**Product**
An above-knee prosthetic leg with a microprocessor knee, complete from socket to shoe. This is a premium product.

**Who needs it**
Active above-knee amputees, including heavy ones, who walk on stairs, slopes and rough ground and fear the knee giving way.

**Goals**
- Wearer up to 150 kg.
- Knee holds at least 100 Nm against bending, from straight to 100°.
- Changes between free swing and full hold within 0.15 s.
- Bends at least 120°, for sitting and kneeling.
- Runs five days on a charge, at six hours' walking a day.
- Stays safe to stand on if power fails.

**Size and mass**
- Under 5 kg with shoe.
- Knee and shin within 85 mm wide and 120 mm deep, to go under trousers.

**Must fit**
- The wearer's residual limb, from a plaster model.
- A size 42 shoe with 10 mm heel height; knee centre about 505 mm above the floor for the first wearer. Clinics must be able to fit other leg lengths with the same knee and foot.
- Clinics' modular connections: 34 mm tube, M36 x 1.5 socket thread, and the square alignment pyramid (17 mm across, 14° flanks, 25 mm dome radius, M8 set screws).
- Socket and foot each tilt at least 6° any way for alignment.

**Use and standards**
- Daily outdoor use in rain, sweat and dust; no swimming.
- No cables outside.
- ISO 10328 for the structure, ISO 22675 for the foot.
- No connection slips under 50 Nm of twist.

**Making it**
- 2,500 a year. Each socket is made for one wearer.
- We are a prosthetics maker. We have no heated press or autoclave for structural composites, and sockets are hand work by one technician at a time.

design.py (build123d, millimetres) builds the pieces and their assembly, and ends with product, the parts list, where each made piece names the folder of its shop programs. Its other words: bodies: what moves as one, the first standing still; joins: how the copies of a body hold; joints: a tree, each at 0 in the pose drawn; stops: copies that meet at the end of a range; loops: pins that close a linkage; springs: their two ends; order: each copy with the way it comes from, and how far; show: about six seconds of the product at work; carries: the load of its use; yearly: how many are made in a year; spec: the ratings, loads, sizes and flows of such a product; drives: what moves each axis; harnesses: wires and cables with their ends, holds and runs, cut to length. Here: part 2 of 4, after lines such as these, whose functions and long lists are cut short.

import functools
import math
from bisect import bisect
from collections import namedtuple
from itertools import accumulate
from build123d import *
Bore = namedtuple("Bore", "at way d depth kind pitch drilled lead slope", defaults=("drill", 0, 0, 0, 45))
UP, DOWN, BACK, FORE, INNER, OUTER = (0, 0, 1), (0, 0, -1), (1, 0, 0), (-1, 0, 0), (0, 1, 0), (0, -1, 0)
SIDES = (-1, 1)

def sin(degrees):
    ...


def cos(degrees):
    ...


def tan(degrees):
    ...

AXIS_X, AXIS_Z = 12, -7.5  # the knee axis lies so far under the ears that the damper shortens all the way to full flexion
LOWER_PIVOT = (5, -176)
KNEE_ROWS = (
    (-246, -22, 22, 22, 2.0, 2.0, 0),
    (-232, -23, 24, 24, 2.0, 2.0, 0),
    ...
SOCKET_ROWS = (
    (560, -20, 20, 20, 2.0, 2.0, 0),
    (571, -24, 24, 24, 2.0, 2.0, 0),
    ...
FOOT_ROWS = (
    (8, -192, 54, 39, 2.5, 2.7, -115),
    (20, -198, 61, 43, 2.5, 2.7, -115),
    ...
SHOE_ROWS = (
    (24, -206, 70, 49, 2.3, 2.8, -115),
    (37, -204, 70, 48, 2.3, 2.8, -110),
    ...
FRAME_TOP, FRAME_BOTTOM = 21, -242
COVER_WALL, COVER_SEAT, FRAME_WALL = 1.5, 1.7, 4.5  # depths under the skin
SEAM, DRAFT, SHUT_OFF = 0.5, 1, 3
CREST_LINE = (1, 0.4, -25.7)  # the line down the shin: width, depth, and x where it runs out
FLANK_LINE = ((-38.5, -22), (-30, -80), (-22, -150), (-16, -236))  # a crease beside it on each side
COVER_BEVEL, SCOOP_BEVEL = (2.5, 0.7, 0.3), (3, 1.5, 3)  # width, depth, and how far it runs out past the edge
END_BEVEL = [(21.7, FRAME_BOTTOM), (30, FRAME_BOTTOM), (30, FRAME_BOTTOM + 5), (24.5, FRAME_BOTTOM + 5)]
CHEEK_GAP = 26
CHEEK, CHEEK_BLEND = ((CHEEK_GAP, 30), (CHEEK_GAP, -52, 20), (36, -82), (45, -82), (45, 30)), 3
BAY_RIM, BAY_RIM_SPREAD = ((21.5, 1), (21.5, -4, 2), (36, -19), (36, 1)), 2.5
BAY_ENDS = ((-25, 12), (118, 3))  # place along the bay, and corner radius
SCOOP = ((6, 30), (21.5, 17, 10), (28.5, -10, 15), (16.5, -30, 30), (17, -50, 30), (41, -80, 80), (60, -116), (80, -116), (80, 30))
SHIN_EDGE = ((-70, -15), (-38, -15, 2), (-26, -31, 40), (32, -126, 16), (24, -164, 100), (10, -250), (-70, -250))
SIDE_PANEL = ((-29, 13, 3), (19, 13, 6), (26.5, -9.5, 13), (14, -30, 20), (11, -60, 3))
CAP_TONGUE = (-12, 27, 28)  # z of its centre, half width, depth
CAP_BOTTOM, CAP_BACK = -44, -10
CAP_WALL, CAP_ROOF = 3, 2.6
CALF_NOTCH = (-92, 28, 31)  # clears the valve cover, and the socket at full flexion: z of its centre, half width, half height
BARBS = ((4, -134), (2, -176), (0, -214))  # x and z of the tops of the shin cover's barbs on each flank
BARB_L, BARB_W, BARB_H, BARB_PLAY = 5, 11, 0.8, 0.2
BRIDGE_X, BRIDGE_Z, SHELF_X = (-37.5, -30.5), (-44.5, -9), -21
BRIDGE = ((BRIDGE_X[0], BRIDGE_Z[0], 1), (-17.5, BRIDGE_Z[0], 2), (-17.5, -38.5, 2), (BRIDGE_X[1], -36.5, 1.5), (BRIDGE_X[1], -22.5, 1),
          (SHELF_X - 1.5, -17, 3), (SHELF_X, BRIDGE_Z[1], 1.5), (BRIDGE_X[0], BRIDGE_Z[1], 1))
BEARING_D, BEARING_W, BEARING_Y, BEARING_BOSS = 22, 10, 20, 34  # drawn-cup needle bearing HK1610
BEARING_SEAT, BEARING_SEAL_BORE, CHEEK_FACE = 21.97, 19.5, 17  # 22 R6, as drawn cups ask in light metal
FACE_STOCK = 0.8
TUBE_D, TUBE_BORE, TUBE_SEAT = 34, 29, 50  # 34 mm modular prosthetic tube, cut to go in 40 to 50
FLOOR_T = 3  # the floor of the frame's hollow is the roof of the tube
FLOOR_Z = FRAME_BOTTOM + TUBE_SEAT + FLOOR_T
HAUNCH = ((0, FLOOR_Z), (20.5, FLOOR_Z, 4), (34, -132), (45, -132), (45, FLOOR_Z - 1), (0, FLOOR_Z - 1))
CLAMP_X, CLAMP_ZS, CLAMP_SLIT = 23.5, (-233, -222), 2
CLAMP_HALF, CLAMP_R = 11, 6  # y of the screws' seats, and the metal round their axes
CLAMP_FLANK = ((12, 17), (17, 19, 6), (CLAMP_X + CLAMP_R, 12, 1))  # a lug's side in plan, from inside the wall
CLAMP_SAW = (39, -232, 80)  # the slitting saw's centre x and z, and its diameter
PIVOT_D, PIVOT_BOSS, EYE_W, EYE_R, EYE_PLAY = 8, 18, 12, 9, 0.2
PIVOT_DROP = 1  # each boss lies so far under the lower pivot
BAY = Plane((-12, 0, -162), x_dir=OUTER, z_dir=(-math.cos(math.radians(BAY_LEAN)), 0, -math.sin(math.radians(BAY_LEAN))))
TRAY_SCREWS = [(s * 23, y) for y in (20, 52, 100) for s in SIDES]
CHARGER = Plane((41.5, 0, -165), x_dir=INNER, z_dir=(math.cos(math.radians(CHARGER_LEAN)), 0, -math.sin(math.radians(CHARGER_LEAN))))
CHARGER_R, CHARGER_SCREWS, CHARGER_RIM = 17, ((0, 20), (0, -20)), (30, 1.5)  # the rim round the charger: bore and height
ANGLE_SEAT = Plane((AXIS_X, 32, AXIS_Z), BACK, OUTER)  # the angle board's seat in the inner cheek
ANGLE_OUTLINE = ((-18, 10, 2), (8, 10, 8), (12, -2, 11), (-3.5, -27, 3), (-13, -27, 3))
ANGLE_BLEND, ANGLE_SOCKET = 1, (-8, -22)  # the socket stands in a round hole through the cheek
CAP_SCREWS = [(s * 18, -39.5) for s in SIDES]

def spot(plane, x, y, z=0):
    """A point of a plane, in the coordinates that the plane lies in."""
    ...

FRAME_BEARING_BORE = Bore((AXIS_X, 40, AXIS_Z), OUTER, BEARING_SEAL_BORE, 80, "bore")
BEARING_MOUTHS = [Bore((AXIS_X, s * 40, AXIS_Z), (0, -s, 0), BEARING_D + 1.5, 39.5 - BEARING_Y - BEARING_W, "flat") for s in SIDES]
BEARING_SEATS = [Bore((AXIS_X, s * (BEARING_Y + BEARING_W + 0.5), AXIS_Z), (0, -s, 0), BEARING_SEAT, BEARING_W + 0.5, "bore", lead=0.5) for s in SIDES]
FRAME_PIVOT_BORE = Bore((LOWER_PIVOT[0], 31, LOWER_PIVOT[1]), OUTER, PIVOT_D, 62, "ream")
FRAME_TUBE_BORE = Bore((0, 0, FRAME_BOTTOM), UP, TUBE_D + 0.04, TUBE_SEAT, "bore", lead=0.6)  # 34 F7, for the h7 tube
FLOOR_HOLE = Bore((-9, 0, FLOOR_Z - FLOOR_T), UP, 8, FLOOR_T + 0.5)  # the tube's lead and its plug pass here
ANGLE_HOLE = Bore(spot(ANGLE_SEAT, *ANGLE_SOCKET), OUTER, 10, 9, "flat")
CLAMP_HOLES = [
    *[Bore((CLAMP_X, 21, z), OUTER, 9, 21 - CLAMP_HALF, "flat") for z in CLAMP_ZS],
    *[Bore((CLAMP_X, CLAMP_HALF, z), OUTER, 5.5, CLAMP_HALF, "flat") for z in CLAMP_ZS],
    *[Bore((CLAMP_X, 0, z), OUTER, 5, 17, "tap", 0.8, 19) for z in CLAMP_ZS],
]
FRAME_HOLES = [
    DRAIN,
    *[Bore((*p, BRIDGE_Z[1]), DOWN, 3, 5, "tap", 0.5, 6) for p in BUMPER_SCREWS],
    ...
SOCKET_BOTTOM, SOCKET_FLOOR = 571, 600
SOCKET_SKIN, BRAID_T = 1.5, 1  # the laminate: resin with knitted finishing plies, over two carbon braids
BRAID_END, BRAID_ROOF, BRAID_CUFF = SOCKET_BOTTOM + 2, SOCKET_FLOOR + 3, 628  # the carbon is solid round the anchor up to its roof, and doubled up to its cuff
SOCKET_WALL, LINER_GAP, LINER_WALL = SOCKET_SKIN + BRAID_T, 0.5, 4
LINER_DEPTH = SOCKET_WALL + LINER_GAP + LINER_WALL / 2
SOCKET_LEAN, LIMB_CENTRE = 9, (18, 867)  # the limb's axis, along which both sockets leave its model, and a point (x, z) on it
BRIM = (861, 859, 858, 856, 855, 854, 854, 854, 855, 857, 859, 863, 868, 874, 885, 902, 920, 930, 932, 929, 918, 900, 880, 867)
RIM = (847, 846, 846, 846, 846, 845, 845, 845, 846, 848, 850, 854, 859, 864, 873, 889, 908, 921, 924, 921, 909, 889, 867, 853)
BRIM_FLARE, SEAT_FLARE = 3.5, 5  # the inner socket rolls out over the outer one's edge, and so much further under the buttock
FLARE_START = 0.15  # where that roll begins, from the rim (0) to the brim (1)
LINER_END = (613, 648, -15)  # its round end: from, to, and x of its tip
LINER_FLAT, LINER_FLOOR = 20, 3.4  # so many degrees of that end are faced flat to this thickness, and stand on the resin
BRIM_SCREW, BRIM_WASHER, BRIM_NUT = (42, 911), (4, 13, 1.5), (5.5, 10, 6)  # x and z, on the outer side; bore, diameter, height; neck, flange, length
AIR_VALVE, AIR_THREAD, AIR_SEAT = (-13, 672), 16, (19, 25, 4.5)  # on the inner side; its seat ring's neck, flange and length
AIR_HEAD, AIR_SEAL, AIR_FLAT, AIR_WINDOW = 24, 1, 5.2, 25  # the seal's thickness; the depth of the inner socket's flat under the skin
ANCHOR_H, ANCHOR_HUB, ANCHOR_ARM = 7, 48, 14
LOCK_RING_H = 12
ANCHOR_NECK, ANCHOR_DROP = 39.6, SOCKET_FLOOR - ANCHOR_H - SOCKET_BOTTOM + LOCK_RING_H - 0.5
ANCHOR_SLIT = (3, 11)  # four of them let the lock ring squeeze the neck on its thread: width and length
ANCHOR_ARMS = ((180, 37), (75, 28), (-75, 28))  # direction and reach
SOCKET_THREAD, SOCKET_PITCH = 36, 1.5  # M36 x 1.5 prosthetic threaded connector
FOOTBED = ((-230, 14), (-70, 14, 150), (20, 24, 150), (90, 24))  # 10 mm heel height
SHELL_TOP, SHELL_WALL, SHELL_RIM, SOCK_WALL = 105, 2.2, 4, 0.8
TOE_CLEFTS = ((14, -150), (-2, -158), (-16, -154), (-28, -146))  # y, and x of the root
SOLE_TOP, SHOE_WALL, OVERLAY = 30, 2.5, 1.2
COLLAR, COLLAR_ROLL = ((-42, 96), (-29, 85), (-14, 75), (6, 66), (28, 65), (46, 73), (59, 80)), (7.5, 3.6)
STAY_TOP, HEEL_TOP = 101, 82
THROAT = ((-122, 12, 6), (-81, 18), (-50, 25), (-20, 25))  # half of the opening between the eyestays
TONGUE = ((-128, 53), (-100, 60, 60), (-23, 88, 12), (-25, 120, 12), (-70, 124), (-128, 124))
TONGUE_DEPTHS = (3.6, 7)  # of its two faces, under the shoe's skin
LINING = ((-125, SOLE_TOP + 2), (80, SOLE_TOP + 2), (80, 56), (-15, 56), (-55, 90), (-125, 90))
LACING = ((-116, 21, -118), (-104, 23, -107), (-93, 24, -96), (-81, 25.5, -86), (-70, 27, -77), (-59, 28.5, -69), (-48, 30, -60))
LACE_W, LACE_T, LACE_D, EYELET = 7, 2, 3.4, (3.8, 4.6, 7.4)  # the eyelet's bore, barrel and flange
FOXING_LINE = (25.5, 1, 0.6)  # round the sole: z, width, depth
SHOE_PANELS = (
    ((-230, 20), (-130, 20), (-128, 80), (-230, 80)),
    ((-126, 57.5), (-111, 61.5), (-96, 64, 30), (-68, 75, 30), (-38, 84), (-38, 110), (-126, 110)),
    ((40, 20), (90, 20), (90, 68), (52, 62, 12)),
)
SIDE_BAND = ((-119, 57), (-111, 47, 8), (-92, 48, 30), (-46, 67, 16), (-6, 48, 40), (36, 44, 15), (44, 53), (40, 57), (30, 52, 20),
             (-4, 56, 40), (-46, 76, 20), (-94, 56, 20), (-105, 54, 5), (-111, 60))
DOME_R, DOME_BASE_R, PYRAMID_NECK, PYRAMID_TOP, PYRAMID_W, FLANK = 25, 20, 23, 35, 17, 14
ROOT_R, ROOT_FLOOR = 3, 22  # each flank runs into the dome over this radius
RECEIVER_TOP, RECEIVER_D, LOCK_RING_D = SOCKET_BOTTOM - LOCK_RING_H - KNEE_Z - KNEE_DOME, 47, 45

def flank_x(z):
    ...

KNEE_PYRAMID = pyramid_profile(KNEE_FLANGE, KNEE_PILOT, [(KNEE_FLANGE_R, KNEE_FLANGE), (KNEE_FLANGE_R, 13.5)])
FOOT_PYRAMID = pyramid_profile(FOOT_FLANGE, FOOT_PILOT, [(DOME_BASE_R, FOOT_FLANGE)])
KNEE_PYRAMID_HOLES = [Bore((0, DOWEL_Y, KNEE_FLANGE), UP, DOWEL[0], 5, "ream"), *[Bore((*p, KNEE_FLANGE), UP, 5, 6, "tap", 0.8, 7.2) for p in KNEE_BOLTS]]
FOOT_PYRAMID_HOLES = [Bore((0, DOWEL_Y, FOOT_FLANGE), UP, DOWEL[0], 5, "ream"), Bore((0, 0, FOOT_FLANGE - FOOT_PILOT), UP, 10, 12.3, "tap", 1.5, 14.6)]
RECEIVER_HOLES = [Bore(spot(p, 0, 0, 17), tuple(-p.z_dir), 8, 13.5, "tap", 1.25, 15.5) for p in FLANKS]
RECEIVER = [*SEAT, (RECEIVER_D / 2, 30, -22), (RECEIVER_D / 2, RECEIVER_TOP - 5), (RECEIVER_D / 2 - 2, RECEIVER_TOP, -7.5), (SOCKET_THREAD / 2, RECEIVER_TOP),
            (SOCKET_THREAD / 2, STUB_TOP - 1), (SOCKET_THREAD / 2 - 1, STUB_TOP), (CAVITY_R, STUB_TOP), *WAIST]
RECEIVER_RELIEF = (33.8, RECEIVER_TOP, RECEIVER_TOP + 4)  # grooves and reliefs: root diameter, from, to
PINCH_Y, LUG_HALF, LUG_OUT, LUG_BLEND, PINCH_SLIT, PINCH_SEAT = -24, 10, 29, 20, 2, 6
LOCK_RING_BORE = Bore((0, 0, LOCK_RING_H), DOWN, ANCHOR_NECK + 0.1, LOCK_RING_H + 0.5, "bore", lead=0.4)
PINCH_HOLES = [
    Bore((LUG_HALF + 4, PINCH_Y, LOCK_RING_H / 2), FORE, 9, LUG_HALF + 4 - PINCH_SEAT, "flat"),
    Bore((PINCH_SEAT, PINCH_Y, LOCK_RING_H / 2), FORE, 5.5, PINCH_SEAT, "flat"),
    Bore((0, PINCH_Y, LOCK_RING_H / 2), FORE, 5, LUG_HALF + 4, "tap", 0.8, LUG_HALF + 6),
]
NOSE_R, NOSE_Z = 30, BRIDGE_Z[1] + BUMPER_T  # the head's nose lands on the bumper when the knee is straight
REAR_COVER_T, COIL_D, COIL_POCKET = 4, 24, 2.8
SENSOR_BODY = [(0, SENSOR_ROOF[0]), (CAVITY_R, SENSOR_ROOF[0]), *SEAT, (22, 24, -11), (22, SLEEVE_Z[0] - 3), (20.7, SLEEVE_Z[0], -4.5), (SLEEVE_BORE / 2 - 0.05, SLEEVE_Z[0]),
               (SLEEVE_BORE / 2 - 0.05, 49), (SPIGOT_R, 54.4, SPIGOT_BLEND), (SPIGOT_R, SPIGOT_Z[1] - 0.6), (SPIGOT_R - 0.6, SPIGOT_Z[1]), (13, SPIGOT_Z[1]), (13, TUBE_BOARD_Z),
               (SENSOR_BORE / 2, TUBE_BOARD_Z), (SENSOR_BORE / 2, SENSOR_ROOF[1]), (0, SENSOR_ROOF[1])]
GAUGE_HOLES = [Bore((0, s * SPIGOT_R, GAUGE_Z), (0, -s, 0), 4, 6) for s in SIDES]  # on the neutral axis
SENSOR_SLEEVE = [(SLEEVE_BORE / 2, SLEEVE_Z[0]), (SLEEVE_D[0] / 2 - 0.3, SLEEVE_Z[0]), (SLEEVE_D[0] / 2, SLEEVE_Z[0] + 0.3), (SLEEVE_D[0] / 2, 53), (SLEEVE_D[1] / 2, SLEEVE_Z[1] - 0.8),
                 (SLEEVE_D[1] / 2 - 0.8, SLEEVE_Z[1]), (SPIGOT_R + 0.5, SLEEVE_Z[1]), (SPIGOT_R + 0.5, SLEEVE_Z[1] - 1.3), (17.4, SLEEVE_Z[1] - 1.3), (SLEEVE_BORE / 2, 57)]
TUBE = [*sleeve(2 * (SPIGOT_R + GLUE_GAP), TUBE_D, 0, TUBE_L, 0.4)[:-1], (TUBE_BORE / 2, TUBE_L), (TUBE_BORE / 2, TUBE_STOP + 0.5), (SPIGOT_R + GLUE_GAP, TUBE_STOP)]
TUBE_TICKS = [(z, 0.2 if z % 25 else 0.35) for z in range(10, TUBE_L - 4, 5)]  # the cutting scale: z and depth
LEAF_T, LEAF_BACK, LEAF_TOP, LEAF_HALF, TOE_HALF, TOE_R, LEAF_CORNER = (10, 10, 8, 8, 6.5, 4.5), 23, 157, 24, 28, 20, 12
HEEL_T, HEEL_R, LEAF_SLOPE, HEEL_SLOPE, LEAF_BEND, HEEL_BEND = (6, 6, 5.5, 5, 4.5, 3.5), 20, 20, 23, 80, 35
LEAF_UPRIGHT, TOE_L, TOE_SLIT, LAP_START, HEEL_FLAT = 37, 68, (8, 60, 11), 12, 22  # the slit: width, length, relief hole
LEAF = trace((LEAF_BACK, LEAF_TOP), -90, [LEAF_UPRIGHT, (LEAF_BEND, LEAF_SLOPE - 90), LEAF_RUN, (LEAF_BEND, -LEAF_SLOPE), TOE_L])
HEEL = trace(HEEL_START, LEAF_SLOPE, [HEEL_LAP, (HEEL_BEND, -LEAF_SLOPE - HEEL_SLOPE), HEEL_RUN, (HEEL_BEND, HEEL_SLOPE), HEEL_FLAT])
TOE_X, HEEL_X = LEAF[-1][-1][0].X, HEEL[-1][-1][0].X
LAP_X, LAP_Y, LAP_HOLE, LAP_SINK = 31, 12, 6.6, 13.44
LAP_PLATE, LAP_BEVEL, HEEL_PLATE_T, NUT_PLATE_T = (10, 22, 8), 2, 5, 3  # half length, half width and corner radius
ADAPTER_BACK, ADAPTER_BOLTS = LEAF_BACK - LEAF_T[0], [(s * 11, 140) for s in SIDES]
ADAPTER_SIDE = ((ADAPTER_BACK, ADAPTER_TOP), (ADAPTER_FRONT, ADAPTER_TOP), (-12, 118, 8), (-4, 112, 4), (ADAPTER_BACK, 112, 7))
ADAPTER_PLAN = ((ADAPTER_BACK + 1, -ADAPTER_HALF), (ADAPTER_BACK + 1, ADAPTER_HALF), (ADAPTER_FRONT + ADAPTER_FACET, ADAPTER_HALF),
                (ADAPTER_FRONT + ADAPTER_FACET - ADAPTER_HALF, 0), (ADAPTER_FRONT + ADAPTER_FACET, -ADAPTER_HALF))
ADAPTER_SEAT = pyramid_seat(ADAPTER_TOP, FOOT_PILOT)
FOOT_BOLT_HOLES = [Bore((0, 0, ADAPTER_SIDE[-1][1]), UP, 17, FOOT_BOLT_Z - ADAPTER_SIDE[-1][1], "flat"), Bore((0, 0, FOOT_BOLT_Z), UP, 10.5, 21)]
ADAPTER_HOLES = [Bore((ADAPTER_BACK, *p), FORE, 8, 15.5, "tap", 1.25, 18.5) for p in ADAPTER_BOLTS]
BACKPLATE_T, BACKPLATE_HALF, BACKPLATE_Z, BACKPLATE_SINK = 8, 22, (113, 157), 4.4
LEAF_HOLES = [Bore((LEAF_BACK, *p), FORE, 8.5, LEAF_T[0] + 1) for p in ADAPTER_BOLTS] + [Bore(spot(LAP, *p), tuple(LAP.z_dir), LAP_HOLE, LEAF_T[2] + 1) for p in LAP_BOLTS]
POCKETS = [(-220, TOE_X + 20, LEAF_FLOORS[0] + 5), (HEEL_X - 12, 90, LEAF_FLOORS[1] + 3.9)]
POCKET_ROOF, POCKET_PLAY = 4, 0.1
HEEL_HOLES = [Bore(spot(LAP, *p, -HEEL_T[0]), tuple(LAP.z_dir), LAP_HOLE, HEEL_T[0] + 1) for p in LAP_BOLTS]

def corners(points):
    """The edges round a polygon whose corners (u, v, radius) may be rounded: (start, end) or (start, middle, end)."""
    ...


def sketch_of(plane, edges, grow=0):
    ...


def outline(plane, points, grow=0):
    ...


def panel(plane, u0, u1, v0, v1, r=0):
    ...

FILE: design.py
def belt(plane, circles, grow=0):
    """The outline of a band drawn round circles (u, v, radius), listed anticlockwise."""
    on = lambda c, t: (c[0] + (c[2] + grow) * math.cos(t), c[1] + (c[2] + grow) * math.sin(t))
    pairs = list(zip(circles, [*circles[1:], circles[0]]))
    turns = [math.atan2(b[1] - a[1], b[0] - a[0]) - math.acos((a[2] - b[2]) / math.dist(a[:2], b[:2])) for a, b in pairs]
    edges = []
    for k, (a, b) in enumerate(pairs):
        before, after = turns[k - 1], turns[k]
        edges += [(on(a, before), on(a, before + (after - before) % math.tau / 2), on(a, after)), (on(a, after), on(b, after))]
    return sketch_of(plane, edges)


def oval(plane, v, half_u, half_v):
    with BuildSketch(plane) as sketch:
        with Locations((0, v)):
            Ellipse(half_u, half_v)
    return sketch.sketch


def across(points, half, mode=Mode.ADD, grow=0):
    """A side outline (x, z), extruded to both sides."""
    extrude(outline(Plane.XZ.offset(half), points, grow), 2 * half, dir=INNER, mode=mode)


def turned(profile, mode=Mode.ADD):
    """A profile (radius, z) revolved about z. A third number is the radius of the arc that leads to that point."""
    with BuildSketch(Plane.XZ) as sketch:
        with BuildLine():
            for a, b in zip(profile, [*profile[1:], profile[0]]):
                if len(b) == 3:
                    RadiusArc(a[:2], b[:2], b[2])
                else:
                    Line(a[:2], b)
        make_face()
    revolve(sketch.sketch, Axis.Z, mode=mode)


def boss(at, way, d, length, mode=Mode.ADD):
    add(Solid.make_cylinder(d / 2, length, Plane(at, z_dir=way)), mode=mode)


def pierce(at, way, d, length):
    boss(at, way, d, length, Mode.SUBTRACT)


def cone(at, way, d, length, mode=Mode.ADD):
    """A boss or a hole that widens by the draft."""
    add(Solid.make_cone(d / 2, d / 2 + length * tan(DRAFT), length, Plane(at, z_dir=way)), mode=mode)


def drill_body(hole):
    """What a hole takes away; drilled and reamed holes and the core holes of small threads end in the drill's point."""
    r, core, depth = hole.d / 2, (hole.d - hole.pitch) / 2, hole.drilled or hole.depth
    point = 0.6 * core * (hole.kind in ("drill", "ream", "tap") and hole.d < 12)
    steps = [(0, 0), *[(r + hole.lead, 0)] * bool(hole.lead), (r, hole.lead / tan(hole.slope)), (r, hole.depth), *[(core, hole.depth), (core, depth)] * bool(hole.drilled), (0, depth + point)]
    section = Face(Wire.make_polygon([(u, 0, v) for u, v in steps]))
    return Plane(hole.at, z_dir=hole.way).location * Solid.revolve(section, 360, Axis.Z)


def machine(*holes):
    """Cuts holes, those that lie apart together."""
    batches = []
    for body in map(drill_body, holes):
        box = body.bounding_box(optimal=False)
        apart = lambda other: any(a > b for a, b in zip((*box.min, *other.min), (*other.max, *box.max)))
        batch = next((b for b in batches if all(apart(other) for _, other in b)), None)
        if batch is None:
            batches.append(batch := [])
        batch.append((body, box))
    for batch in batches:
        add([body for body, _ in batch], mode=Mode.SUBTRACT)


def between(z0, z1, mode=Mode.INTERSECT):
    extrude(panel(Plane.XY.offset(z0), -300, 300, -300, 300), z1 - z0, dir=UP, mode=mode)


def even(rows, count):
    """Rows at even steps, on curves that pass through the given ones and never overshoot them."""
    steps = [math.hypot(b[0] - a[0], max(abs(v - u) for u, v in zip(a[1:4], b[1:4]))) for a, b in zip(rows, rows[1:])]
    rates = [[(v - u) / h for u, v in zip(a, b)] for a, b, h in zip(rows, rows[1:], steps)]
    inner = [[2 * p * q / (p + q) if p * q > 0 else 0 for p, q in zip(a, b)] for a, b in zip(rates, rates[1:])]
    slopes, out = [rates[0], *inner, rates[-1]], []
    for i in range(count):
        s, k = i * sum(steps) / (count - 1), 0
        while k < len(steps) - 1 and s > steps[k]:
            s, k = s - steps[k], k + 1
        t, h = s / steps[k], steps[k]
        weights = ((1 + 2 * t) * (1 - t) ** 2, t * t * (3 - 2 * t), t * (1 - t) ** 2 * h, t * t * (t - 1) * h)
        out.append([sum(w * v for w, v in zip(weights, four)) for four in zip(rows[k], rows[k + 1], slopes[k], slopes[k + 1])])
    return out


def girth(row, count=32, fine=360):
    """Evenly spaced points round one level of a skin."""
    z, front, rear, half, n_front, n_rear, mid = row
    line = []
    for k in range(fine + 1):
        c, s = -math.cos(k * math.tau / fine), -math.sin(k * math.tau / fine)
        reach, n = (rear - mid, n_rear) if c > 0 else (mid - front, n_front)
        r = (abs(c) ** n + abs(s) ** n) ** (-1 / n)
        line.append(Vector(mid + reach * r * c, half * r * s, z))
    run = [0, *accumulate((b - a).length for a, b in zip(line, line[1:]))]
    marks = [(bisect(run, s := run[-1] * (k + 0.5) / count) - 1, s) for k in range(count)]
    return [line[i] + (line[i + 1] - line[i]) * ((s - run[i]) / (run[i + 1] - run[i])) for i, s in marks]


@functools.cache
def skin(rows, depth=0, levels=30):
    """The smooth solid through the rows, or the one that lies so deep under its surface."""
    grid, wires = [girth(row) for row in even(rows, levels)], []
    for i, level in enumerate(grid):
        points = []
        for k, point in enumerate(level):
            rise = grid[min(i + 1, levels - 1)][k] - grid[max(i - 1, 0)][k]
            sunk = point - (level[(k + 1) % len(level)] - level[k - 1]).cross(rise).normalized() * depth
            points.append(sunk + rise * ((point.Z - sunk.Z) / rise.Z) if i in (0, levels - 1) else sunk)
        wires.append(Wire([Edge.make_spline(points, periodic=True, parameters=list(range(len(points) + 1)))]))
    return Solid.make_loft(wires)


def on_skin(rows, depth, start, way):
    """Where a ray from inside leaves a skin, and the normal there."""
    return max(skin(rows, depth).find_intersection_points(Axis(start, way)), key=lambda hit: hit[0].dot(Vector(way)))


# ======== Frame and covers


@functools.cache
def shin_zone(grow=0):
    with BuildPart() as zone:
        across(SHIN_EDGE, 60, grow=grow)
        z, half, depth = CAP_TONGUE
        extrude(oval(Plane.YZ, z, half - grow, depth - grow), 80, dir=FORE, mode=Mode.SUBTRACT)
    return zone.part


@functools.cache
def shin_recess():
    with BuildPart() as recess:
        add(shin_zone(SEAM))
        add(skin(KNEE_ROWS, COVER_SEAT), mode=Mode.SUBTRACT)
    return recess.part


@functools.cache
def barb_planes():
    """On the shin cover's inside: x points to the rear, and z into the frame."""
    hits = [on_skin(KNEE_ROWS, COVER_WALL, (x, 0, z), (0, s, 0)) for x, z in BARBS for s in SIDES]
    return [Plane(point, Vector(BACK) - normal * normal.X, -normal) for point, normal in hits]


def along_flanks(path, section, count=40):
    """Cuts a section (forward of the line, over the skin) down a side line of the knee, on both flanks."""
    hits = [on_skin(KNEE_ROWS, 0, path @ (k / count), OUTER) for k in range(count + 1)]
    wires = []
    for k, (point, normal) in enumerate(hits):
        forward = (hits[min(k + 1, count)][0] - hits[max(k - 1, 0)][0]).cross(normal).normalized()
        runs = [[point + forward * p.X + normal * p.Y for p in run] for run in corners(section)]
        wires.append(Wire([Edge.make_three_point_arc(*run) if len(run) == 3 else Edge.make_line(*run) for run in runs]))
    cutter = Solid.make_loft(wires)
    add([cutter, cutter.mirror(Plane.XZ)], mode=Mode.SUBTRACT)


def side_line(points, top, bottom):
    """The stretch of a side outline that runs down over the knee, between two heights."""
    (line,) = [w for w in Wire.combine((outline(Plane.XZ, points).wire() & Solid.make_box(120, 2, top - bottom, Plane((-35, -1, bottom)))).edges()) if w.bounding_box().min.X < 60]
    points = [line @ (k / 80) for k in range(81)]
    return Edge.make_spline(sorted(points, key=lambda p: -p.Z))


def bevel(width, depth, past):
    return ((-past, -depth * (1 + past / width)), (1.5 * width, depth / 2), (-past, depth / 2))


def side_recesses():
    with BuildPart() as recess:
        across(SIDE_PANEL, 60, grow=SEAM)
        add(skin(KNEE_ROWS, COVER_SEAT), mode=Mode.SUBTRACT)
    return recess.part


def charger_outline(plane, grow=0):
    top, bottom = CHARGER_SCREWS
    return belt(plane, [(0, 0, CHARGER_R), (*top, 4.5), (0, 0, CHARGER_R), (*bottom, 4.5)], grow)


def along_both_sides(points, mode=Mode.ADD):
    """A front outline (y, z) and its mirror image, extruded fore and aft."""
    for s in SIDES:
        extrude(outline(Plane.YZ.offset(-80), [(s * y, *rest) for y, *rest in points]), 160, dir=BACK, mode=mode)


@functools.cache
def yoke():
    """Both cheeks, with the bridge and the bearing bosses blended into them."""
    with BuildPart() as part:
        along_both_sides(CHEEK)
        across(BRIDGE, 40)
        for s in SIDES:
            boss((AXIS_X, s * (CHEEK_FACE - FACE_STOCK), AXIS_Z), (0, s, 0), BEARING_BOSS, 25)
        insides = [face for face in part.faces().filter_by(Plane.XZ) if face.inner_wires()]
        fillet([edge for face in insides for wire in face.inner_wires() for edge in wire.edges()], CHEEK_BLEND)
    return part.part


def clamp_lugs():
    """The tube clamp's lugs run out into the wall, sideways and upward"""
    low, back = CLAMP_ZS[0] - CLAMP_R, CLAMP_X + CLAMP_R
    with BuildPart() as lugs:
        plan = [(x, s * y, *rest) for s in SIDES for x, y, *rest in CLAMP_FLANK[::-s]]
        extrude(outline(Plane.XY.offset(low), plan), FLOOR_Z - FLOOR_T - low, dir=UP)
        across(((0, low), (back, low, CLAMP_R), (back, FLOOR_Z), (0, FLOOR_Z)), 30, Mode.INTERSECT)
    return lugs.part


@functools.cache
def frame_room():
    """The hollow of the frame, round its bosses"""
    with BuildPart() as room:
        add(skin(KNEE_ROWS, FRAME_WALL))
        between(FLOOR_Z, 12)
        along_both_sides(HAUNCH, Mode.SUBTRACT)
        for s in SIDES:
            rim = outline(Plane(spot(BAY, 0, -32), BAY.x_dir, -BAY.y_dir), [(s * u, *rest) for u, *rest in BAY_RIM])
            extrude(rim, 150, dir=BAY.y_dir * cos(BAY_RIM_SPREAD) + BAY.x_dir * s * sin(BAY_RIM_SPREAD), mode=Mode.SUBTRACT)
        # Each boss of the lower pivot stands on the floor with its whole width
        (x, z), r = LOWER_PIVOT, PIVOT_BOSS / 2
        half = [(r + 4, FLOOR_Z - 1), (r + 4, FLOOR_Z), (r, FLOOR_Z, CHEEK_BLEND), (r, z - PIVOT_DROP + r, r)]
        pedestal = [(x + s * u, *rest) for s in SIDES for u, *rest in half[::-s]]
        for s in SIDES:
            extrude(outline(Plane.XZ.offset(-s * (EYE_W / 2 + 2 * EYE_PLAY)), pedestal), 30, dir=(0, s, 0), mode=Mode.SUBTRACT)
        for x, y in TRAY_SCREWS:
            lug = belt(BAY.offset(1), [(x, y, 3.5), (x * 1.7, y, 4.5)])
            extrude(lug, 7, dir=-BAY.z_dir, mode=Mode.SUBTRACT)
        for place in CHARGER_SCREWS:
            pierce(spot(CHARGER, *place), -CHARGER.z_dir, 7, 5)
        add(yoke(), mode=Mode.SUBTRACT)
    return room.part


@functools.cache
def frame_casting():
    """The frame before it is machined."""
    with BuildPart() as gap:
        across(((-70, CAP_BOTTOM - 3), (40, CAP_BOTTOM - 3), (40, 30), (-70, 30)), CHEEK_GAP)
        add(yoke(), mode=Mode.SUBTRACT)
        across(((-70, CAP_BOTTOM - 3), (BRIDGE_X[0], CAP_BOTTOM - 3), (BRIDGE_X[0], 30), (-70, 30)), 45)
    with BuildPart() as frame:
        add(skin(KNEE_ROWS))
        between(FRAME_BOTTOM, FRAME_TOP)
        turned(END_BEVEL, Mode.SUBTRACT)
        add(shin_recess(), mode=Mode.SUBTRACT)
        add(side_recesses(), mode=Mode.SUBTRACT)
        for plane in barb_planes():
            pocket = panel(plane.offset(BARB_H + BARB_PLAY), -BARB_PLAY, BARB_L, *sorted(math.copysign(1, plane.y_dir.Z) * v for v in (-BARB_W, BARB_PLAY)))
            extrude(pocket, 3, dir=-plane.z_dir, mode=Mode.SUBTRACT)
        # Seat of the rear cover, and the lugs of the tube clamp
        extrude(charger_outline(CHARGER, 0.6), 9, dir=CHARGER.z_dir, mode=Mode.SUBTRACT)
        extrude(charger_outline(CHARGER), 7, dir=-CHARGER.z_dir)
        add(clamp_lugs())
        add(frame_room(), mode=Mode.SUBTRACT)
        # The open back, which takes the socket at full flexion
        across(SCOOP, 60, Mode.SUBTRACT)
        along_flanks(side_line(SCOOP, FRAME_TOP + 1, -66), bevel(*SCOOP_BEVEL))
        extrude(oval(Plane.YZ.offset(30), *CALF_NOTCH), 40, dir=BACK, mode=Mode.SUBTRACT)
        # The gap between the cheeks, the electronics bay and the bridge over it
        add(gap.part, mode=Mode.SUBTRACT)
        bay_foot, bay_head = ((*spot(BAY, 0, y)[::2], r) for y, r in BAY_ENDS)
        across(((-70, bay_foot[1]), bay_foot, bay_head, (-70, bay_head[1])), 60, Mode.SUBTRACT)
        pierce(spot(CHARGER, 0, 0, 1), -CHARGER.z_dir, 26, 14)
        # Cored with stock for boring
        pierce((0, 0, FRAME_BOTTOM), UP, TUBE_D - 3, TUBE_SEAT - FACE_STOCK)
        pierce(FRAME_BEARING_BORE.at, OUTER, BEARING_SEAL_BORE - 2.5, FRAME_BEARING_BORE.depth)
    return frame.part


def make_frame():
    with BuildPart() as pocket:
        extrude(outline(ANGLE_SEAT, ANGLE_OUTLINE, ANGLE_BLEND), 10, dir=INNER)
        fillet(pocket.faces().sort_by(Axis.Y)[0].edges(), ANGLE_BLEND)
    with BuildPart() as frame:
        add(frame_casting())
        machine(FRAME_BEARING_BORE, *BEARING_MOUTHS, *BEARING_SEATS, FRAME_PIVOT_BORE, FRAME_TUBE_BORE)
        pierce((AXIS_X, CHEEK_FACE, AXIS_Z), OUTER, BEARING_BOSS + 1, 2 * CHEEK_FACE)
        add(pocket.part, mode=Mode.SUBTRACT)
        machine(*FRAME_HOLES, *CLAMP_HOLES, FLOOR_HOLE, ANGLE_HOLE)
        x, z, d = CLAMP_SAW
        pierce((x, -CLAMP_SLIT / 2, z), INNER, d, CLAMP_SLIT)
    return frame.part


def make_shin_cover():
    """Springs over the frame's flanks, hooks into their pockets and closes the electronics bay. Its barbs and its crest line run out downward, the way it leaves the mould."""
    width, depth, end = CREST_LINE
    with BuildPart() as line:
        across(((-70, FRAME_BOTTOM), (end, FRAME_BOTTOM), (end, -30), (-70, -30)), width / 2)
        add(skin(KNEE_ROWS, depth), mode=Mode.SUBTRACT)
    with BuildPart() as room:
        add(skin(KNEE_ROWS, COVER_WALL))
        for plane in barb_planes():
            top = outline(Plane(plane.origin, plane.x_dir, -plane.y_dir), ((0, -0.5), (BARB_L, -0.5), (1.2, BARB_H), (0, BARB_H)))
            extrude(top, 2 * BARB_W, dir=Vector(DOWN) + (plane.z_dir - plane.x_dir) * tan(DRAFT), mode=Mode.SUBTRACT)
    with BuildPart() as cover:
        add(skin(KNEE_ROWS))
        between(FRAME_BOTTOM, FRAME_TOP)
        turned(END_BEVEL, Mode.SUBTRACT)
        add(shin_zone(), mode=Mode.INTERSECT)
        along_flanks(side_line(SHIN_EDGE, -19.5, FRAME_BOTTOM - 1), bevel(*COVER_BEVEL))
        along_flanks(Edge.make_spline([(x, 0, z) for x, z in FLANK_LINE]), ((0, -0.3), (3, 0.3), (-3, 0.3)), 16)
        add(room.part, mode=Mode.SUBTRACT)
        add(line.part, mode=Mode.SUBTRACT)
    return cover.part

@functools.cache
def cap_room():
    """The hollow of the knee cap, round two screw bosses and the ribs under its roof"""
    seat, top = BRIDGE_X[0], FRAME_TOP
    with BuildPart() as room:
        add(skin(KNEE_ROWS, CAP_WALL))
        split(bisect_by=Plane((seat, 0, top - CAP_ROOF), z_dir=(sin(DRAFT), 0, -cos(DRAFT))))
        for y, z in CAP_SCREWS:
            cone((seat, y, z), FORE, 8.4, 12, Mode.SUBTRACT)
        for s in SIDES:
            inside = Plane((0, s * 23.5, 0), (cos(DRAFT), s * sin(DRAFT), 0), (s * sin(DRAFT), -cos(DRAFT), 0))
            extrude(outline(inside, ((-50, top - 9), (-15, top - 3.5), (-15, top), (-50, top))), 15, dir=(0, s, 0), mode=Mode.SUBTRACT)
    return room.part


def make_knee_cap():
    """Its roof and sides taper both ways from the back of its wings."""
    seat, parting, top = BRIDGE_X[0], BRIDGE_X[0] - SEAM, FRAME_TOP
    with BuildPart() as zone:
        extrude(panel(Plane.YZ.offset(parting), SEAM - CHEEK_GAP, CHEEK_GAP - SEAM, CAP_BOTTOM - 1, top), CAP_BACK - parting, dir=BACK, taper=DRAFT)
        across(((seat, CAP_BOTTOM - 2), (0, CAP_BOTTOM - 2), (0, NOSE_Z + 3), (seat, NOSE_Z + 3)), CHEEK_GAP, Mode.SUBTRACT)
        extrude(panel(Plane.YZ.offset(parting), -45, 45, CAP_BOTTOM - 1, top), 30, dir=FORE, taper=DRAFT)
        between(CAP_BOTTOM, top + 1)
    with BuildPart() as cap:
        add(skin(KNEE_ROWS))
        add(zone.part, mode=Mode.INTERSECT)
        add(shin_recess(), mode=Mode.SUBTRACT)
        add(cap_room(), mode=Mode.SUBTRACT)
        turned([(0, top - 3), (27, top - 3), (25, top - 1), (25, 30), (0, 30)], Mode.SUBTRACT)
        for y, z in CAP_SCREWS:
            pierce((seat, y, z), FORE, 2.9, COVER_WALL)
            cone((seat - COVER_WALL, y, z), FORE, 5.2, 12, Mode.SUBTRACT)
    return cap.part


def make_side_cover(side):
    with BuildPart() as cover:
        extrude(outline(Plane.XZ, SIDE_PANEL), 60, dir=OUTER)
        add(skin(KNEE_ROWS), mode=Mode.INTERSECT)
        add(skin(KNEE_ROWS, COVER_WALL), mode=Mode.SUBTRACT)
        if side > 0:
            mirror(about=Plane.XZ, mode=Mode.REPLACE)
    return cover.part


def rear_cover_room():
    """Its hollow, the seat of the coil and the screw holes"""
    with BuildPart() as room:
        extrude(charger_outline(Plane.XY, -2), COIL_POCKET - 0.5, dir=UP, taper=DRAFT)
        for place in CHARGER_SCREWS:
            cone((*place, 0), UP, 7.6, REAR_COVER_T, Mode.SUBTRACT)
            boss((*place, 0), UP, 2.9, 2)
        boss((0, 0, 0), UP, COIL_D + 0.6, COIL_POCKET)
    return room.part


def make_rear_cover():
    """The charger's seat, with the coil behind it."""
    with BuildPart() as cover:
        extrude(charger_outline(Plane.XY), REAR_COVER_T, dir=UP, taper=DRAFT)
        fillet(cover.edges().group_by(Axis.Z)[-1], 0.8)
        r, top = CHARGER_RIM[0] / 2, REAR_COVER_T + CHARGER_RIM[1]
        turned([(r, REAR_COVER_T - 1), (CHARGER_R - 0.2, REAR_COVER_T - 1), (r + 1.2, top), (r + 0.1, top)])
        add(rear_cover_room(), mode=Mode.SUBTRACT)
        for place in CHARGER_SCREWS:
            cone((*place, 2), UP, 5.2, REAR_COVER_T, Mode.SUBTRACT)
    return cover.part


# ======== Socket


@functools.cache
def on_limb(k, z):
    """The socket's skin and its normal at that height, k steps round the limb."""
    x, turn = LIMB_CENTRE[0] + (z - LIMB_CENTRE[1]) * tan(SOCKET_LEAN), k * 360 / len(BRIM)
    return on_skin(SOCKET_ROWS, 0, (x, 0, z), (cos(turn), sin(turn), 0))


def hoop(points):
    return Wire([Edge.make_spline(points, periodic=True, parameters=list(range(len(points) + 1)))])


def wall_line(heights, depths):
    """Points round the limb at those heights, so deep under the socket's skin."""
    hits = [on_limb(k, z) for k, z in enumerate(heights)]
    return [point - normal * depth for (point, normal), depth in zip(hits, depths)]


def liner_depths(rolled):
    """The depths of the middle of the inner socket's wall, where it has rolled out by that share."""
    return [LINER_DEPTH - rolled * (BRIM_FLARE + SEAT_FLARE * max(cos(k * 360 / len(BRIM)), 0) ** 6) for k in range(len(BRIM))]


# A socket's rounded edge: its heights, the depths of its middle, and its radius
OUTER_EDGE, INNER_EDGE = (RIM, [SOCKET_WALL / 2] * len(RIM), 0.6 * SOCKET_WALL), (BRIM, liner_depths(1), LINER_WALL / 2)


def edge_line(edge, angle, off=0):
    """A line along a socket's rounded edge, or so far off it; the angle runs from outside (0) over the top to inside (180)."""
    heights, depths, r = edge
    centres, points = wall_line(heights, depths), []
    for k, centre in enumerate(centres):
        normal = on_limb(k, heights[k])[1]
        up = normal.cross(centres[(k + 1) % len(centres)] - centres[k - 1]).normalized()
        points.append(centre + (normal * cos(angle) + up * sin(angle)) * (r + off))
    return hoop(points)


def rounding(edge):
    return Shell.make_loft([edge_line(edge, angle) for angle in range(0, 181, 30)]).face()


@functools.cache
def socket_face(place, way, depth=0):
    """The plane that touches the socket's skin at a place (x, z), or lies so deep under it."""
    point, normal = on_skin(SOCKET_ROWS, 0, (place[0], 0, place[1]), way)
    return Plane(point - normal * depth, z_dir=normal)


def socket_holes(screw_d, valve_d):
    faces = (socket_face(BRIM_SCREW, OUTER, -1), socket_face(AIR_VALVE, INNER, -1))
    return [Bore(tuple(face.origin), tuple(-face.z_dir), d, 14) for face, d in zip(faces, (screw_d, valve_d))]


OUTER_HOLES, INNER_HOLES = (BRIM_NUT[0] + 0.5, AIR_WINDOW), (BRIM_NUT[0] + 0.5, AIR_SEAT[0] + 0.5)


def anchor_outline(plane, grow=0):
    with BuildSketch(plane) as sketch:
        Circle(ANCHOR_HUB / 2)
        for turn, reach in ANCHOR_ARMS:
            with PolarLocations(reach / 2, 1, turn):
                SlotOverall(reach, ANCHOR_ARM)
        offset(amount=5.5)
        offset(amount=grow - 5.5)
    return sketch.sketch


@functools.cache
def braid_form():
    """All that lies within the outer face of the carbon."""
    with BuildPart() as form:
        add(skin(SOCKET_ROWS, SOCKET_SKIN))
        between(BRAID_END, max(BRIM) + 20)
    return form.part


def socket_blank():
    """The laminate's resin as it has set, before the brim is trimmed."""
    with BuildPart() as blank:
        add(skin(SOCKET_ROWS))
        between(SOCKET_BOTTOM, max(BRIM) + 10)
        add(braid_form(), mode=Mode.SUBTRACT)
        pierce((0, 0, SOCKET_FLOOR), DOWN, ANCHOR_NECK, ANCHOR_DROP)
    return blank.part


def under_rim(shell):
    return max(shell.solid().split(rounding(OUTER_EDGE), Keep.ALL), key=lambda piece: piece.volume)


def make_outer_socket():
    """Carbon laminate: black resin, drawn by vacuum through the braid and round the anchor, on the model of the wearer's limb."""
    with BuildPart() as socket:
        add(under_rim(socket_blank()))
        machine(*socket_holes(*OUTER_HOLES))
    return socket.part


def make_socket_braid():
    """The outer socket's carbon, from brim to neck. It is tied off over the anchor's arms and under them, and wound solid round the anchor's neck"""
    with BuildPart() as wall:
        add(skin(SOCKET_ROWS, SOCKET_WALL))
        between(BRAID_CUFF, max(BRIM) + 30)
    with BuildPart() as cuff:
        add(skin(SOCKET_ROWS, SOCKET_WALL + BRAID_T))
        between(BRAID_ROOF, BRAID_CUFF + 1)
    with BuildPart() as plies:
        add(braid_form())
        add(wall.part, mode=Mode.SUBTRACT)
    with BuildPart() as braid:
        add(under_rim(plies.part))
        add(cuff.part, mode=Mode.SUBTRACT)
        extrude(anchor_outline(Plane.XY.offset(SOCKET_FLOOR)), ANCHOR_H, dir=DOWN, mode=Mode.SUBTRACT)
        pierce((0, 0, SOCKET_FLOOR), DOWN, ANCHOR_NECK, ANCHOR_DROP)
        pierce((0, 0, SOCKET_FLOOR), UP, SOCKET_THREAD + 1, BRAID_ROOF - SOCKET_FLOOR)
        machine(*socket_holes(*OUTER_HOLES))
    return braid.part


def make_anchor_resin():
    """Levels the socket's end over the laminated anchor, on a waxed dummy in its thread; the inner socket stands on it"""
    with BuildPart() as resin:
        add(skin(SOCKET_ROWS, SOCKET_WALL + BRAID_T))
        between(BRAID_ROOF, LINER_END[0])
    return resin.part


@functools.cache
def liner_faces(side):
    """The outer (1) or inner (-1) side of the inner socket: its tip, round end, wall, and the roll of its brim."""
    count, sunk, (tip, full, x) = len(BRIM), liner_depths(0), LINER_END
    share = lambda low, high, t: [a + (b - a) * t for a, b in zip(low, high)]
    start, end = share(RIM, BRIM, FLARE_START), []
    for angle in range(LINER_FLAT, 90, 10):
        centre = Vector(x, 0, full - (full - tip - LINER_FLOOR + LINER_WALL / 2) * cos(angle) / cos(LINER_FLAT))
        end.append([centre + (p - centre) * math.sqrt(1 - cos(angle) ** 4) for p in wall_line([centre.Z] * count, sunk)])
    wall = [wall_line(share([full] * count, start, (1 - cos(7.5 * k)) / 3 + k / 72), sunk) for k in range(24)]
    roll = [wall_line(share(start, BRIM, k / 6), liner_depths(sin(15 * k) ** 2)) for k in range(7)]
    lines, ends, wires = end + wall + roll, (0, len(end), len(end + wall), len(end + wall + roll)), []
    for i, line in enumerate(lines[:-1]):
        below, above = lines[max(i - 1, 0)], lines[i + (i != ends[2])]
        points = [p + (line[(k + 1) % count] - line[k - 1]).cross(above[k] - below[k]).normalized() * side * LINER_WALL / 2 for k, p in enumerate(line)]
        wires.append(hoop(points if i else [Vector(p.X, p.Y, tip + LINER_FLOOR - LINER_WALL * (side > 0)) for p in points]))
    wires.append(edge_line(INNER_EDGE, 90 - 90 * side))
    return [Face(wires[0]), *(Shell.make_loft(wires[a : b + 1]).face() for a, b in zip(ends, ends[1:]))]


def valve_flat(depth, height, mode):
    face = socket_face(AIR_VALVE, INNER, depth)
    boss(face.origin, face.z_dir, 140, height, mode)


def make_inner_socket():
    """Soft polyethylene sheet, drawn by vacuum over the model of the wearer's limb. Its brim pads the outer socket's edge, and the air valve seals on a flat."""
    with BuildPart() as seat:
        add(skin(SOCKET_ROWS, LINER_DEPTH + 1))
        between(sum(LINER_END[:2]) / 2, RIM[0])
        valve_flat(AIR_FLAT + LINER_WALL, LINER_WALL, Mode.INTERSECT)
    with BuildPart() as socket:
        add(Solid(Shell([*liner_faces(1), rounding(INNER_EDGE), *liner_faces(-1)])))
        between(LINER_END[0], max(BRIM) + 10)
        add(seat.part)
        valve_flat(AIR_FLAT, AIR_FLAT, Mode.SUBTRACT)
        machine(*socket_holes(*INNER_HOLES))
    return socket.part


# ======== Foot shell, sock and shoe


def under_footbed(lift, mode):
    across([(p[0], p[1] + lift, *p[2:]) for p in FOOTBED] + [(FOOTBED[-1][0], -5), (FOOTBED[0][0], -5)], 70, mode)


def pocket_walls(x0, x1, top, plan, lined):
    """What stands round a leaf's end, with a lining so thick."""
    gap = SOCK_WALL + POCKET_PLAY - lined
    with BuildPart() as walls:
        across(((x0, 0), (x1, 0), (x1, top + POCKET_ROOF + lined), (x0, top + POCKET_ROOF + lined)), 60)
        extrude(outline(Plane.XY, plan(), gap), top + gap, dir=UP, mode=Mode.SUBTRACT)
    return walls.part


@functools.cache
def last(depth, top):
    """The foot's form at that depth under the shell's skin."""
    with BuildPart() as form:
        add(skin(FOOT_ROWS, depth))
        between(0, top)
        under_footbed(depth, Mode.SUBTRACT)
        if depth:
            lined = depth - SHELL_WALL
            for (x0, x1, top), plan in zip(POCKETS, (toe_plan, heel_plan)):
                add(pocket_walls(x0 - lined, x1 + lined, top, plan, lined), mode=Mode.SUBTRACT)
    return form.part


def ankle_opening():
    """The way through the shell's rolled rim."""
    circles = [(-18, 0, 17), (17, -4, 21.5), (27, 0, 18), (17, 4, 21.5)]
    with BuildPart() as opening:
        extrude(belt(Plane.XY.offset(SHELL_TOP - SHELL_RIM - 1), circles), SHELL_RIM + 1, dir=UP)
        extrude(belt(Plane.XY.offset(SHELL_TOP), circles, 12), 30, dir=UP)
        fillet(opening.faces().filter_by(Plane.XY).sort_by(Axis.Z)[1].inner_wires()[0].edges(), 1.5)
    return opening.part


@functools.cache
def foot_form():
    with BuildPart() as clefts:
        for y, root in TOE_CLEFTS:
            extrude(panel(Plane.XY.offset(18), -210, root, y - 1.2, y + 1.2, 1), 40, dir=UP)
        add(skin(FOOT_ROWS, 0.9), mode=Mode.SUBTRACT)
    with BuildPart() as form:
        add(last(0, SHELL_TOP))
        fillet(form.faces().sort_by(Axis.Z)[-1].edges(), 2.2)
        add(clefts.part, mode=Mode.SUBTRACT)
    return form.part


def make_foot_shell():
    with BuildPart() as shell:
        add(foot_form())
        add(last(SHELL_WALL, SHELL_TOP - SHELL_RIM), mode=Mode.SUBTRACT)
        add(ankle_opening(), mode=Mode.SUBTRACT)
    return shell.part


def make_foot_sock():
    with BuildPart() as sock:
        add(last(SHELL_WALL + 0.05, SHELL_TOP - 8))
        add(last(SHELL_WALL + SOCK_WALL, SHELL_TOP), mode=Mode.SUBTRACT)
    return sock.part


def footprint(z, grow):
    _, front, rear, half, *rest = SHOE_ROWS[0]
    points = girth((z, front - grow, rear + grow, half + grow, *rest))
    return Face(Wire([Edge.make_spline(points, periodic=True)]))


def make_shoe_sole():
    with BuildPart() as room:
        extrude(footprint(5, -SHOE_WALL), SOLE_TOP, dir=UP)
        under_footbed(0, Mode.SUBTRACT)
    with BuildPart() as sole:
        extrude(footprint(0, 3), SOLE_TOP, dir=UP)
        fillet(sole.edges().group_by(Axis.Z)[0], 5)
        fillet(sole.edges().group_by(Axis.Z)[-1], 1.5)
        z, width, depth = FOXING_LINE
        extrude(footprint(z, 5) - footprint(z, 3 - depth), width, dir=UP, mode=Mode.SUBTRACT)
        add(room.part, mode=Mode.SUBTRACT)
    return sole.part


def opposite(point):
    return Vector(point.X, -point.Y, point.Z)


def over_instep(start, crown_x, count):
    """The shoe's skin and its normals, in steps from a point on its outer flank to its crown."""
    crown, middle = on_skin(SHOE_ROWS, 0, (crown_x, 0, SOLE_TOP), UP)[0], Vector(start.X, 0, start.Z)
    hub = middle - (crown - middle).normalized() * 8
    return [on_skin(SHOE_ROWS, 0, hub, start + (crown - start) * (k / count) - hub) for k in range(count + 1)]


def cord(stations):
    """A soft strand through stations: its middle, the normal of what it lies on, and its half width and half thickness."""
    wires = []
    for k, (centre, normal, wide, thick) in enumerate(stations):
        along = (stations[min(k + 1, len(stations) - 1)][0] - stations[max(k - 1, 0)][0]).normalized()
        side = along.cross(normal).normalized()
        wires.append(hoop([centre + side * wide * sin(turn) - side.cross(along) * thick * cos(turn) for turn in range(0, 360, 30)]))
    return Solid.make_loft(wires)


@functools.cache
def eyelet_planes():
    """On the eyestays, from the toe up, the outer one of each pair first."""
    hits = [on_skin(SHOE_ROWS, 0, (x, s * y, SOLE_TOP), UP) for x, y, _ in LACING for s in SIDES]
    return [Plane(point + normal * OVERLAY, z_dir=normal) for point, normal in hits]


@functools.cache
def make_shoe_collar():
    (wide, thick), count = COLLAR_ROLL, 48
    near = [on_skin(SHOE_ROWS, 0, (x, 0, z), OUTER) for x, z in COLLAR]
    hits = [*near, on_skin(SHOE_ROWS, 0, (0, 0, HEEL_TOP), BACK), *[(opposite(p), opposite(n)) for p, n in near[::-1]]]
    marks = [0, *accumulate((b[0] - a[0]).length for a, b in zip(hits, hits[1:]))]
    middle, over = (Edge.make_spline([p + n * lift for p, n in hits], parameters=marks) for lift in (-0.5, 0.5))
    stations = []
    for k in range(count + 1):
        t = (1 - cos(180 * k / count)) / 2
        full = math.sqrt(1 - 0.9 * max(1 - min(t, 1 - t) * marks[-1] / wide, 0) ** 2)
        stations.append((middle @ t, over @ t - middle @ t, wide * full, thick * full))
    return cord(stations)


def make_shoe_upper():
    with BuildPart() as canvas:
        between(0, STAY_TOP + 5, Mode.ADD)
        for edge in SHOE_PANELS:
            across(edge, 60, Mode.SUBTRACT)
        add(skin(SHOE_ROWS), mode=Mode.SUBTRACT)
    with BuildPart() as upper:
        add(skin(SHOE_ROWS, -OVERLAY))
        add(canvas.part, mode=Mode.SUBTRACT)
        across(((-230, SOLE_TOP), (-230, STAY_TOP), (COLLAR[0][0] - 3, STAY_TOP, 5), *COLLAR, (80, HEEL_TOP + 4), (80, SOLE_TOP)), 60, Mode.INTERSECT)
        add(skin(SHOE_ROWS, SHOE_WALL), mode=Mode.SUBTRACT)
        extrude(outline(Plane.XY.offset(SOLE_TOP), both_sides(list(THROAT))), 100, dir=UP, mode=Mode.SUBTRACT)
        add(make_shoe_collar(), mode=Mode.SUBTRACT)
        machine(*[Bore(spot(plane, 0, 0, 1), tuple(-plane.z_dir), EYELET[1], 7, "flat") for plane in eyelet_planes()])
    return upper.part


def make_shoe_tongue():
    """Padded, and sewn under the vamp."""
    over, under = TONGUE_DEPTHS
    with BuildPart() as tongue:
        across(TONGUE, 60)
        add(skin(SHOE_ROWS, over), mode=Mode.INTERSECT)
        add(skin(SHOE_ROWS, under), mode=Mode.SUBTRACT)
        fillet([edge for face in tongue.faces().sort_by(SortBy.AREA)[-2:] for edge in face.edges() if edge.center().X > TONGUE[0][0] + 1], 1.4)
    return tongue.part


def make_shoe_eyelet():
    (bore, barrel, flange), grip = (d / 2 for d in EYELET), SHOE_WALL + OVERLAY
    return round_piece([(bore, -grip), (barrel, -grip), (barrel, 0), (flange, 0), (bore, 0.3, -1.1)])


def make_shoe_lining():
    """The padding under the tongue and round the heel, as the lace draws it onto the foot"""
    with BuildPart() as room:
        across(TONGUE, 60, grow=0.5)
        add(skin(SHOE_ROWS, TONGUE_DEPTHS[1]), mode=Mode.SUBTRACT)
    with BuildPart() as lining:
        add(skin(SHOE_ROWS, SHOE_WALL))
        across(LINING, 60, Mode.INTERSECT)
        add(skin(FOOT_ROWS, -0.1), mode=Mode.SUBTRACT)
        add(room.part, mode=Mode.SUBTRACT)
    return lining.part


def lace_bar(eyelet, crown_x):
    """One crossing: it rises round out of an eyelet, and lies flat over the tongue."""
    mouth, normal, r, bend = eyelet.origin, eyelet.z_dir, LACE_D / 2, 0.7 * LACE_D
    hits = over_instep(mouth, crown_x, 8)[2:]
    inward = normal.cross(hits[0][0] - mouth).cross(normal).normalized()
    half = [(mouth - normal * depth, -inward, r, r) for depth in (6, 4, 2)]
    half += [(mouth + inward * bend * (1 - cos(a)) + normal * bend * sin(a), normal * sin(a) - inward * cos(a), r, r) for a in (0, 45, 90)]
    for k, (point, up) in enumerate(hits):
        flat = min((k + 1) / 2, 1)
        half.append((point + up * (OVERLAY + bend) * (0.3 + 0.6 * 0.6**k), up, r + (LACE_W / 2 - r) * flat, r + (LACE_T / 2 - r) * flat))
    return cord(half + [(opposite(p), opposite(n), *size) for p, n, *size in half[-2::-1]])


def make_shoe_lace():
    """Laced in bars; it runs on from eyelet to eyelet under the stays, where its ends are tucked in."""
    planes = eyelet_planes()
    under = [Vector(spot(plane, 0, 0, -SHOE_WALL - OVERLAY - 0.6 * LACE_T)) for plane in planes]
    with BuildPart() as lace:
        for plane, (_, _, crown) in zip(planes[::2], LACING):
            add(lace_bar(plane, crown))
        for k in range(len(LACING) - 1):
            start, end = under[2 * k + k % 2], under[2 * k + 2 + k % 2]
            boss(start, end - start, 0.9 * LACE_T, (end - start).length)
    return lace.part


def make_shoe_band(side):
    """The leather band that is sewn along each quarter."""
    with BuildPart() as band:
        extrude(outline(Plane.XZ, SIDE_BAND), 70, dir=OUTER)
        add(skin(SHOE_ROWS, -1.2), mode=Mode.INTERSECT)
        add(skin(SHOE_ROWS), mode=Mode.SUBTRACT)
        if side > 0:
            mirror(about=Plane.XZ, mode=Mode.REPLACE)
    return band.part


# ======== Spring foot


def leaf_side(steps, thicknesses, sense, half):
    """The side outline of a leaf, on the plane y = -half; it lies to the left (1) or right (-1) of its path."""
    under, over = [[p for p, _ in step] for step in steps], []
    for step, t0, t1 in zip(steps, thicknesses, thicknesses[1:]):
        over.append([p + Vector(-sin(h), cos(h)) * sense * (t0 + (t1 - t0) * k / (len(step) - 1)) for k, (p, h) in enumerate(step)])
    return sketch_of(Plane.XZ.offset(half), [*under, *over, (under[0][0], over[0][0]), (under[-1][-1], over[-1][-1])])


def both_sides(half):
    return half + [(p[0], -p[1], *p[2:]) for p in half[::-1]]


def toe_plan():
    (narrow, _), (wide, _) = LEAF[2]
    return both_sides([(30, LEAF_HALF), (narrow.X, LEAF_HALF), (wide.X, TOE_HALF), (TOE_X, TOE_HALF, TOE_R)])


def heel_plan():
    return both_sides([(HEEL_X, LEAF_HALF, HEEL_R), (-80, LEAF_HALF)])


def make_forefoot_leaf():
    with BuildPart() as leaf:
        slit, length, relief = TOE_SLIT
        extrude(leaf_side(LEAF, LEAF_T, -1, 40), 80, dir=INNER)
        extrude(outline(Plane.XY, toe_plan()), 200, dir=UP, mode=Mode.INTERSECT)
        fillet(leaf.edges().filter_by(Axis.X).group_by(Axis.Z)[-1], LEAF_CORNER)
        extrude(panel(Plane.XY, TOE_X - 1, TOE_X + length, -slit / 2, slit / 2), 40, dir=UP, mode=Mode.SUBTRACT)
        pierce((TOE_X + length, 0, 0), UP, relief, 40)
        machine(*LEAF_HOLES)
    return leaf.part


def make_heel_leaf():
    with BuildPart() as leaf:
        extrude(leaf_side(HEEL, HEEL_T, 1, 40), 80, dir=INNER)
        extrude(outline(Plane.XY, heel_plan()), 200, dir=UP, mode=Mode.INTERSECT)
        machine(*HEEL_HOLES)
    return leaf.part


def lap_outline():
    u, v, r = LAP_PLATE
    return panel(Plane.XY, -u, u, -v, v, r)


def lap_holes(thickness, mouth):
    return [Bore((0, s * LAP_Y, thickness), DOWN, LAP_HOLE, thickness + 1, lead=(mouth - LAP_HOLE) / 2) for s in SIDES]


def lap_plate(thickness, mouth):
    with BuildPart() as plate:
        extrude(lap_outline(), thickness, dir=UP)
        chamfer(plate.edges().group_by(Axis.Z)[-1], LAP_BEVEL)
        machine(*lap_holes(thickness, mouth))
    return plate.part


def make_heel_plate():
    """Takes the bolts' countersunk heads, so that the laminate keeps its whole thickness."""
    return lap_plate(HEEL_PLATE_T, LAP_SINK)


def make_nut_plate():
    return lap_plate(NUT_PLATE_T, LAP_HOLE)


def make_heel_wedge():
    """Fills the fork between the leaves and firms the heel"""
    with BuildPart() as wedge:
        across(((-18, 44), (-2, 41), (-2, 65), (-18, 53)), 18)
        for side in ((LEAF, LEAF_T, -1), (HEEL, HEEL_T, 1)):
            extrude(leaf_side(*side, 30), 60, dir=INNER, mode=Mode.SUBTRACT)
    return wedge.part


def make_foot_adapter():
    with BuildPart() as adapter:
        across(ADAPTER_SIDE, 20)
        extrude(outline(Plane.XY, ADAPTER_PLAN), 200, dir=UP, mode=Mode.INTERSECT)
        machine(*ADAPTER_SEAT, *FOOT_BOLT_HOLES, *ADAPTER_HOLES)
    return adapter.part


BACKPLATE_HOLES = [Bore((*p, BACKPLATE_T), DOWN, *size) for size in ((8.5, BACKPLATE_T + 1), (14.5, BACKPLATE_SINK, "flat")) for p in ADAPTER_BOLTS]


def backplate_outline():
    return panel(Plane.XY, -BACKPLATE_HALF, BACKPLATE_HALF, *BACKPLATE_Z, LEAF_CORNER)


def make_backplate():
    with BuildPart() as plate:
        extrude(backplate_outline(), BACKPLATE_T, dir=UP)
        chamfer(plate.edges().group_by(Axis.Z)[-1], 2)
        machine(*BACKPLATE_HOLES)
    return plate.part


# ======== Turned pieces


def round_piece(profile, grooves=(), holes=(), reliefs=()):
    """A turned piece with its outer grooves and round-bottomed reliefs (root diameter, from, to), and holes."""
    with BuildPart() as piece:
        turned(profile)
        for root, z0, z1 in grooves:
            turned([(root / 2, z0), (40, z0), (40, z1), (root / 2, z1)], Mode.SUBTRACT)
        for root, z0, z1 in reliefs:
            r = (z1 - z0) / 2
            revolve(outline(Plane.XZ, ((root / 2, z0, r), (40, z0), (40, z1), (root / 2, z1, r))), Axis.Z, mode=Mode.SUBTRACT)
        machine(*holes)
    return piece.part


def ring(bore, d, z0, z1):
    return round_piece([(bore / 2, z0), (d / 2, z0), (d / 2, z1), (bore / 2, z1)])


def make_pyramid(profile, holes):
    flank = ((flank_x(ROOT_FLOOR), ROOT_FLOOR, ROOT_R), (15, ROOT_FLOOR), (15, PYRAMID_TOP), (PYRAMID_W / 2, PYRAMID_TOP))
    with BuildPart() as pyramid:
        add(round_piece(profile, holes=holes))
        for k in range(4):
            extrude(outline(Plane.XZ.rotated((0, 0, 90 * k)), flank), 15, both=True, mode=Mode.SUBTRACT)
    return pyramid.part


def make_knee_pyramid():
    return make_pyramid(KNEE_PYRAMID, KNEE_PYRAMID_HOLES)


def make_foot_pyramid():
    return make_pyramid(FOOT_PYRAMID, FOOT_PYRAMID_HOLES)


def make_socket_receiver():
    return round_piece(RECEIVER, holes=RECEIVER_HOLES, reliefs=[RECEIVER_RELIEF])


def lock_ring_outline():
    with BuildSketch() as sketch:
        Circle(LOCK_RING_D / 2)
        add(panel(Plane.XY, -LUG_HALF, LUG_HALF, -LUG_OUT, 0, 2))
        offset(amount=LUG_BLEND)
        offset(amount=-LUG_BLEND)
    return sketch.sketch


def make_lock_ring():
    """A slit collar, whose screw squeezes the anchor's neck on the receiver's thread."""
    with BuildPart() as collar:
        extrude(lock_ring_outline(), LOCK_RING_H, dir=UP)
        machine(LOCK_RING_BORE, *PINCH_HOLES)
        extrude(panel(Plane.XY, -PINCH_SLIT / 2, PINCH_SLIT / 2, -LUG_OUT - 1, 0), LOCK_RING_H, dir=UP, mode=Mode.SUBTRACT)
    return collar.part


def make_socket_anchor():
    with BuildPart() as anchor:
        extrude(anchor_outline(Plane.XY), ANCHOR_H, dir=UP)
        boss((0, 0, 0), DOWN, ANCHOR_NECK, ANCHOR_DROP)
        pierce((0, 0, ANCHOR_H), DOWN, SOCKET_THREAD, ANCHOR_H + ANCHOR_DROP)
        width, length = ANCHOR_SLIT
        with BuildSketch(Plane.XY.offset(-ANCHOR_DROP)):
            Rectangle(ANCHOR_HUB, width)
            Rectangle(width, ANCHOR_HUB)
        extrude(amount=length, dir=UP, mode=Mode.SUBTRACT)
    return anchor.part

def make_sensor_body():
    return round_piece(SENSOR_BODY, holes=RECEIVER_HOLES + GAUGE_HOLES)


def make_sensor_sleeve():
    return round_piece(SENSOR_SLEEVE)


def make_tube():
    with BuildPart() as tube:
        turned(TUBE)
        with BuildSketch(Plane.XZ):
            for z, depth in TUBE_TICKS:
                root = depth - TUBE_D / 2
                Polygon((root, z), (root - 1, z + 1), (root - 1, z - 1), align=None)
        extrude(amount=6, both=True, mode=Mode.SUBTRACT)
    return tube.part
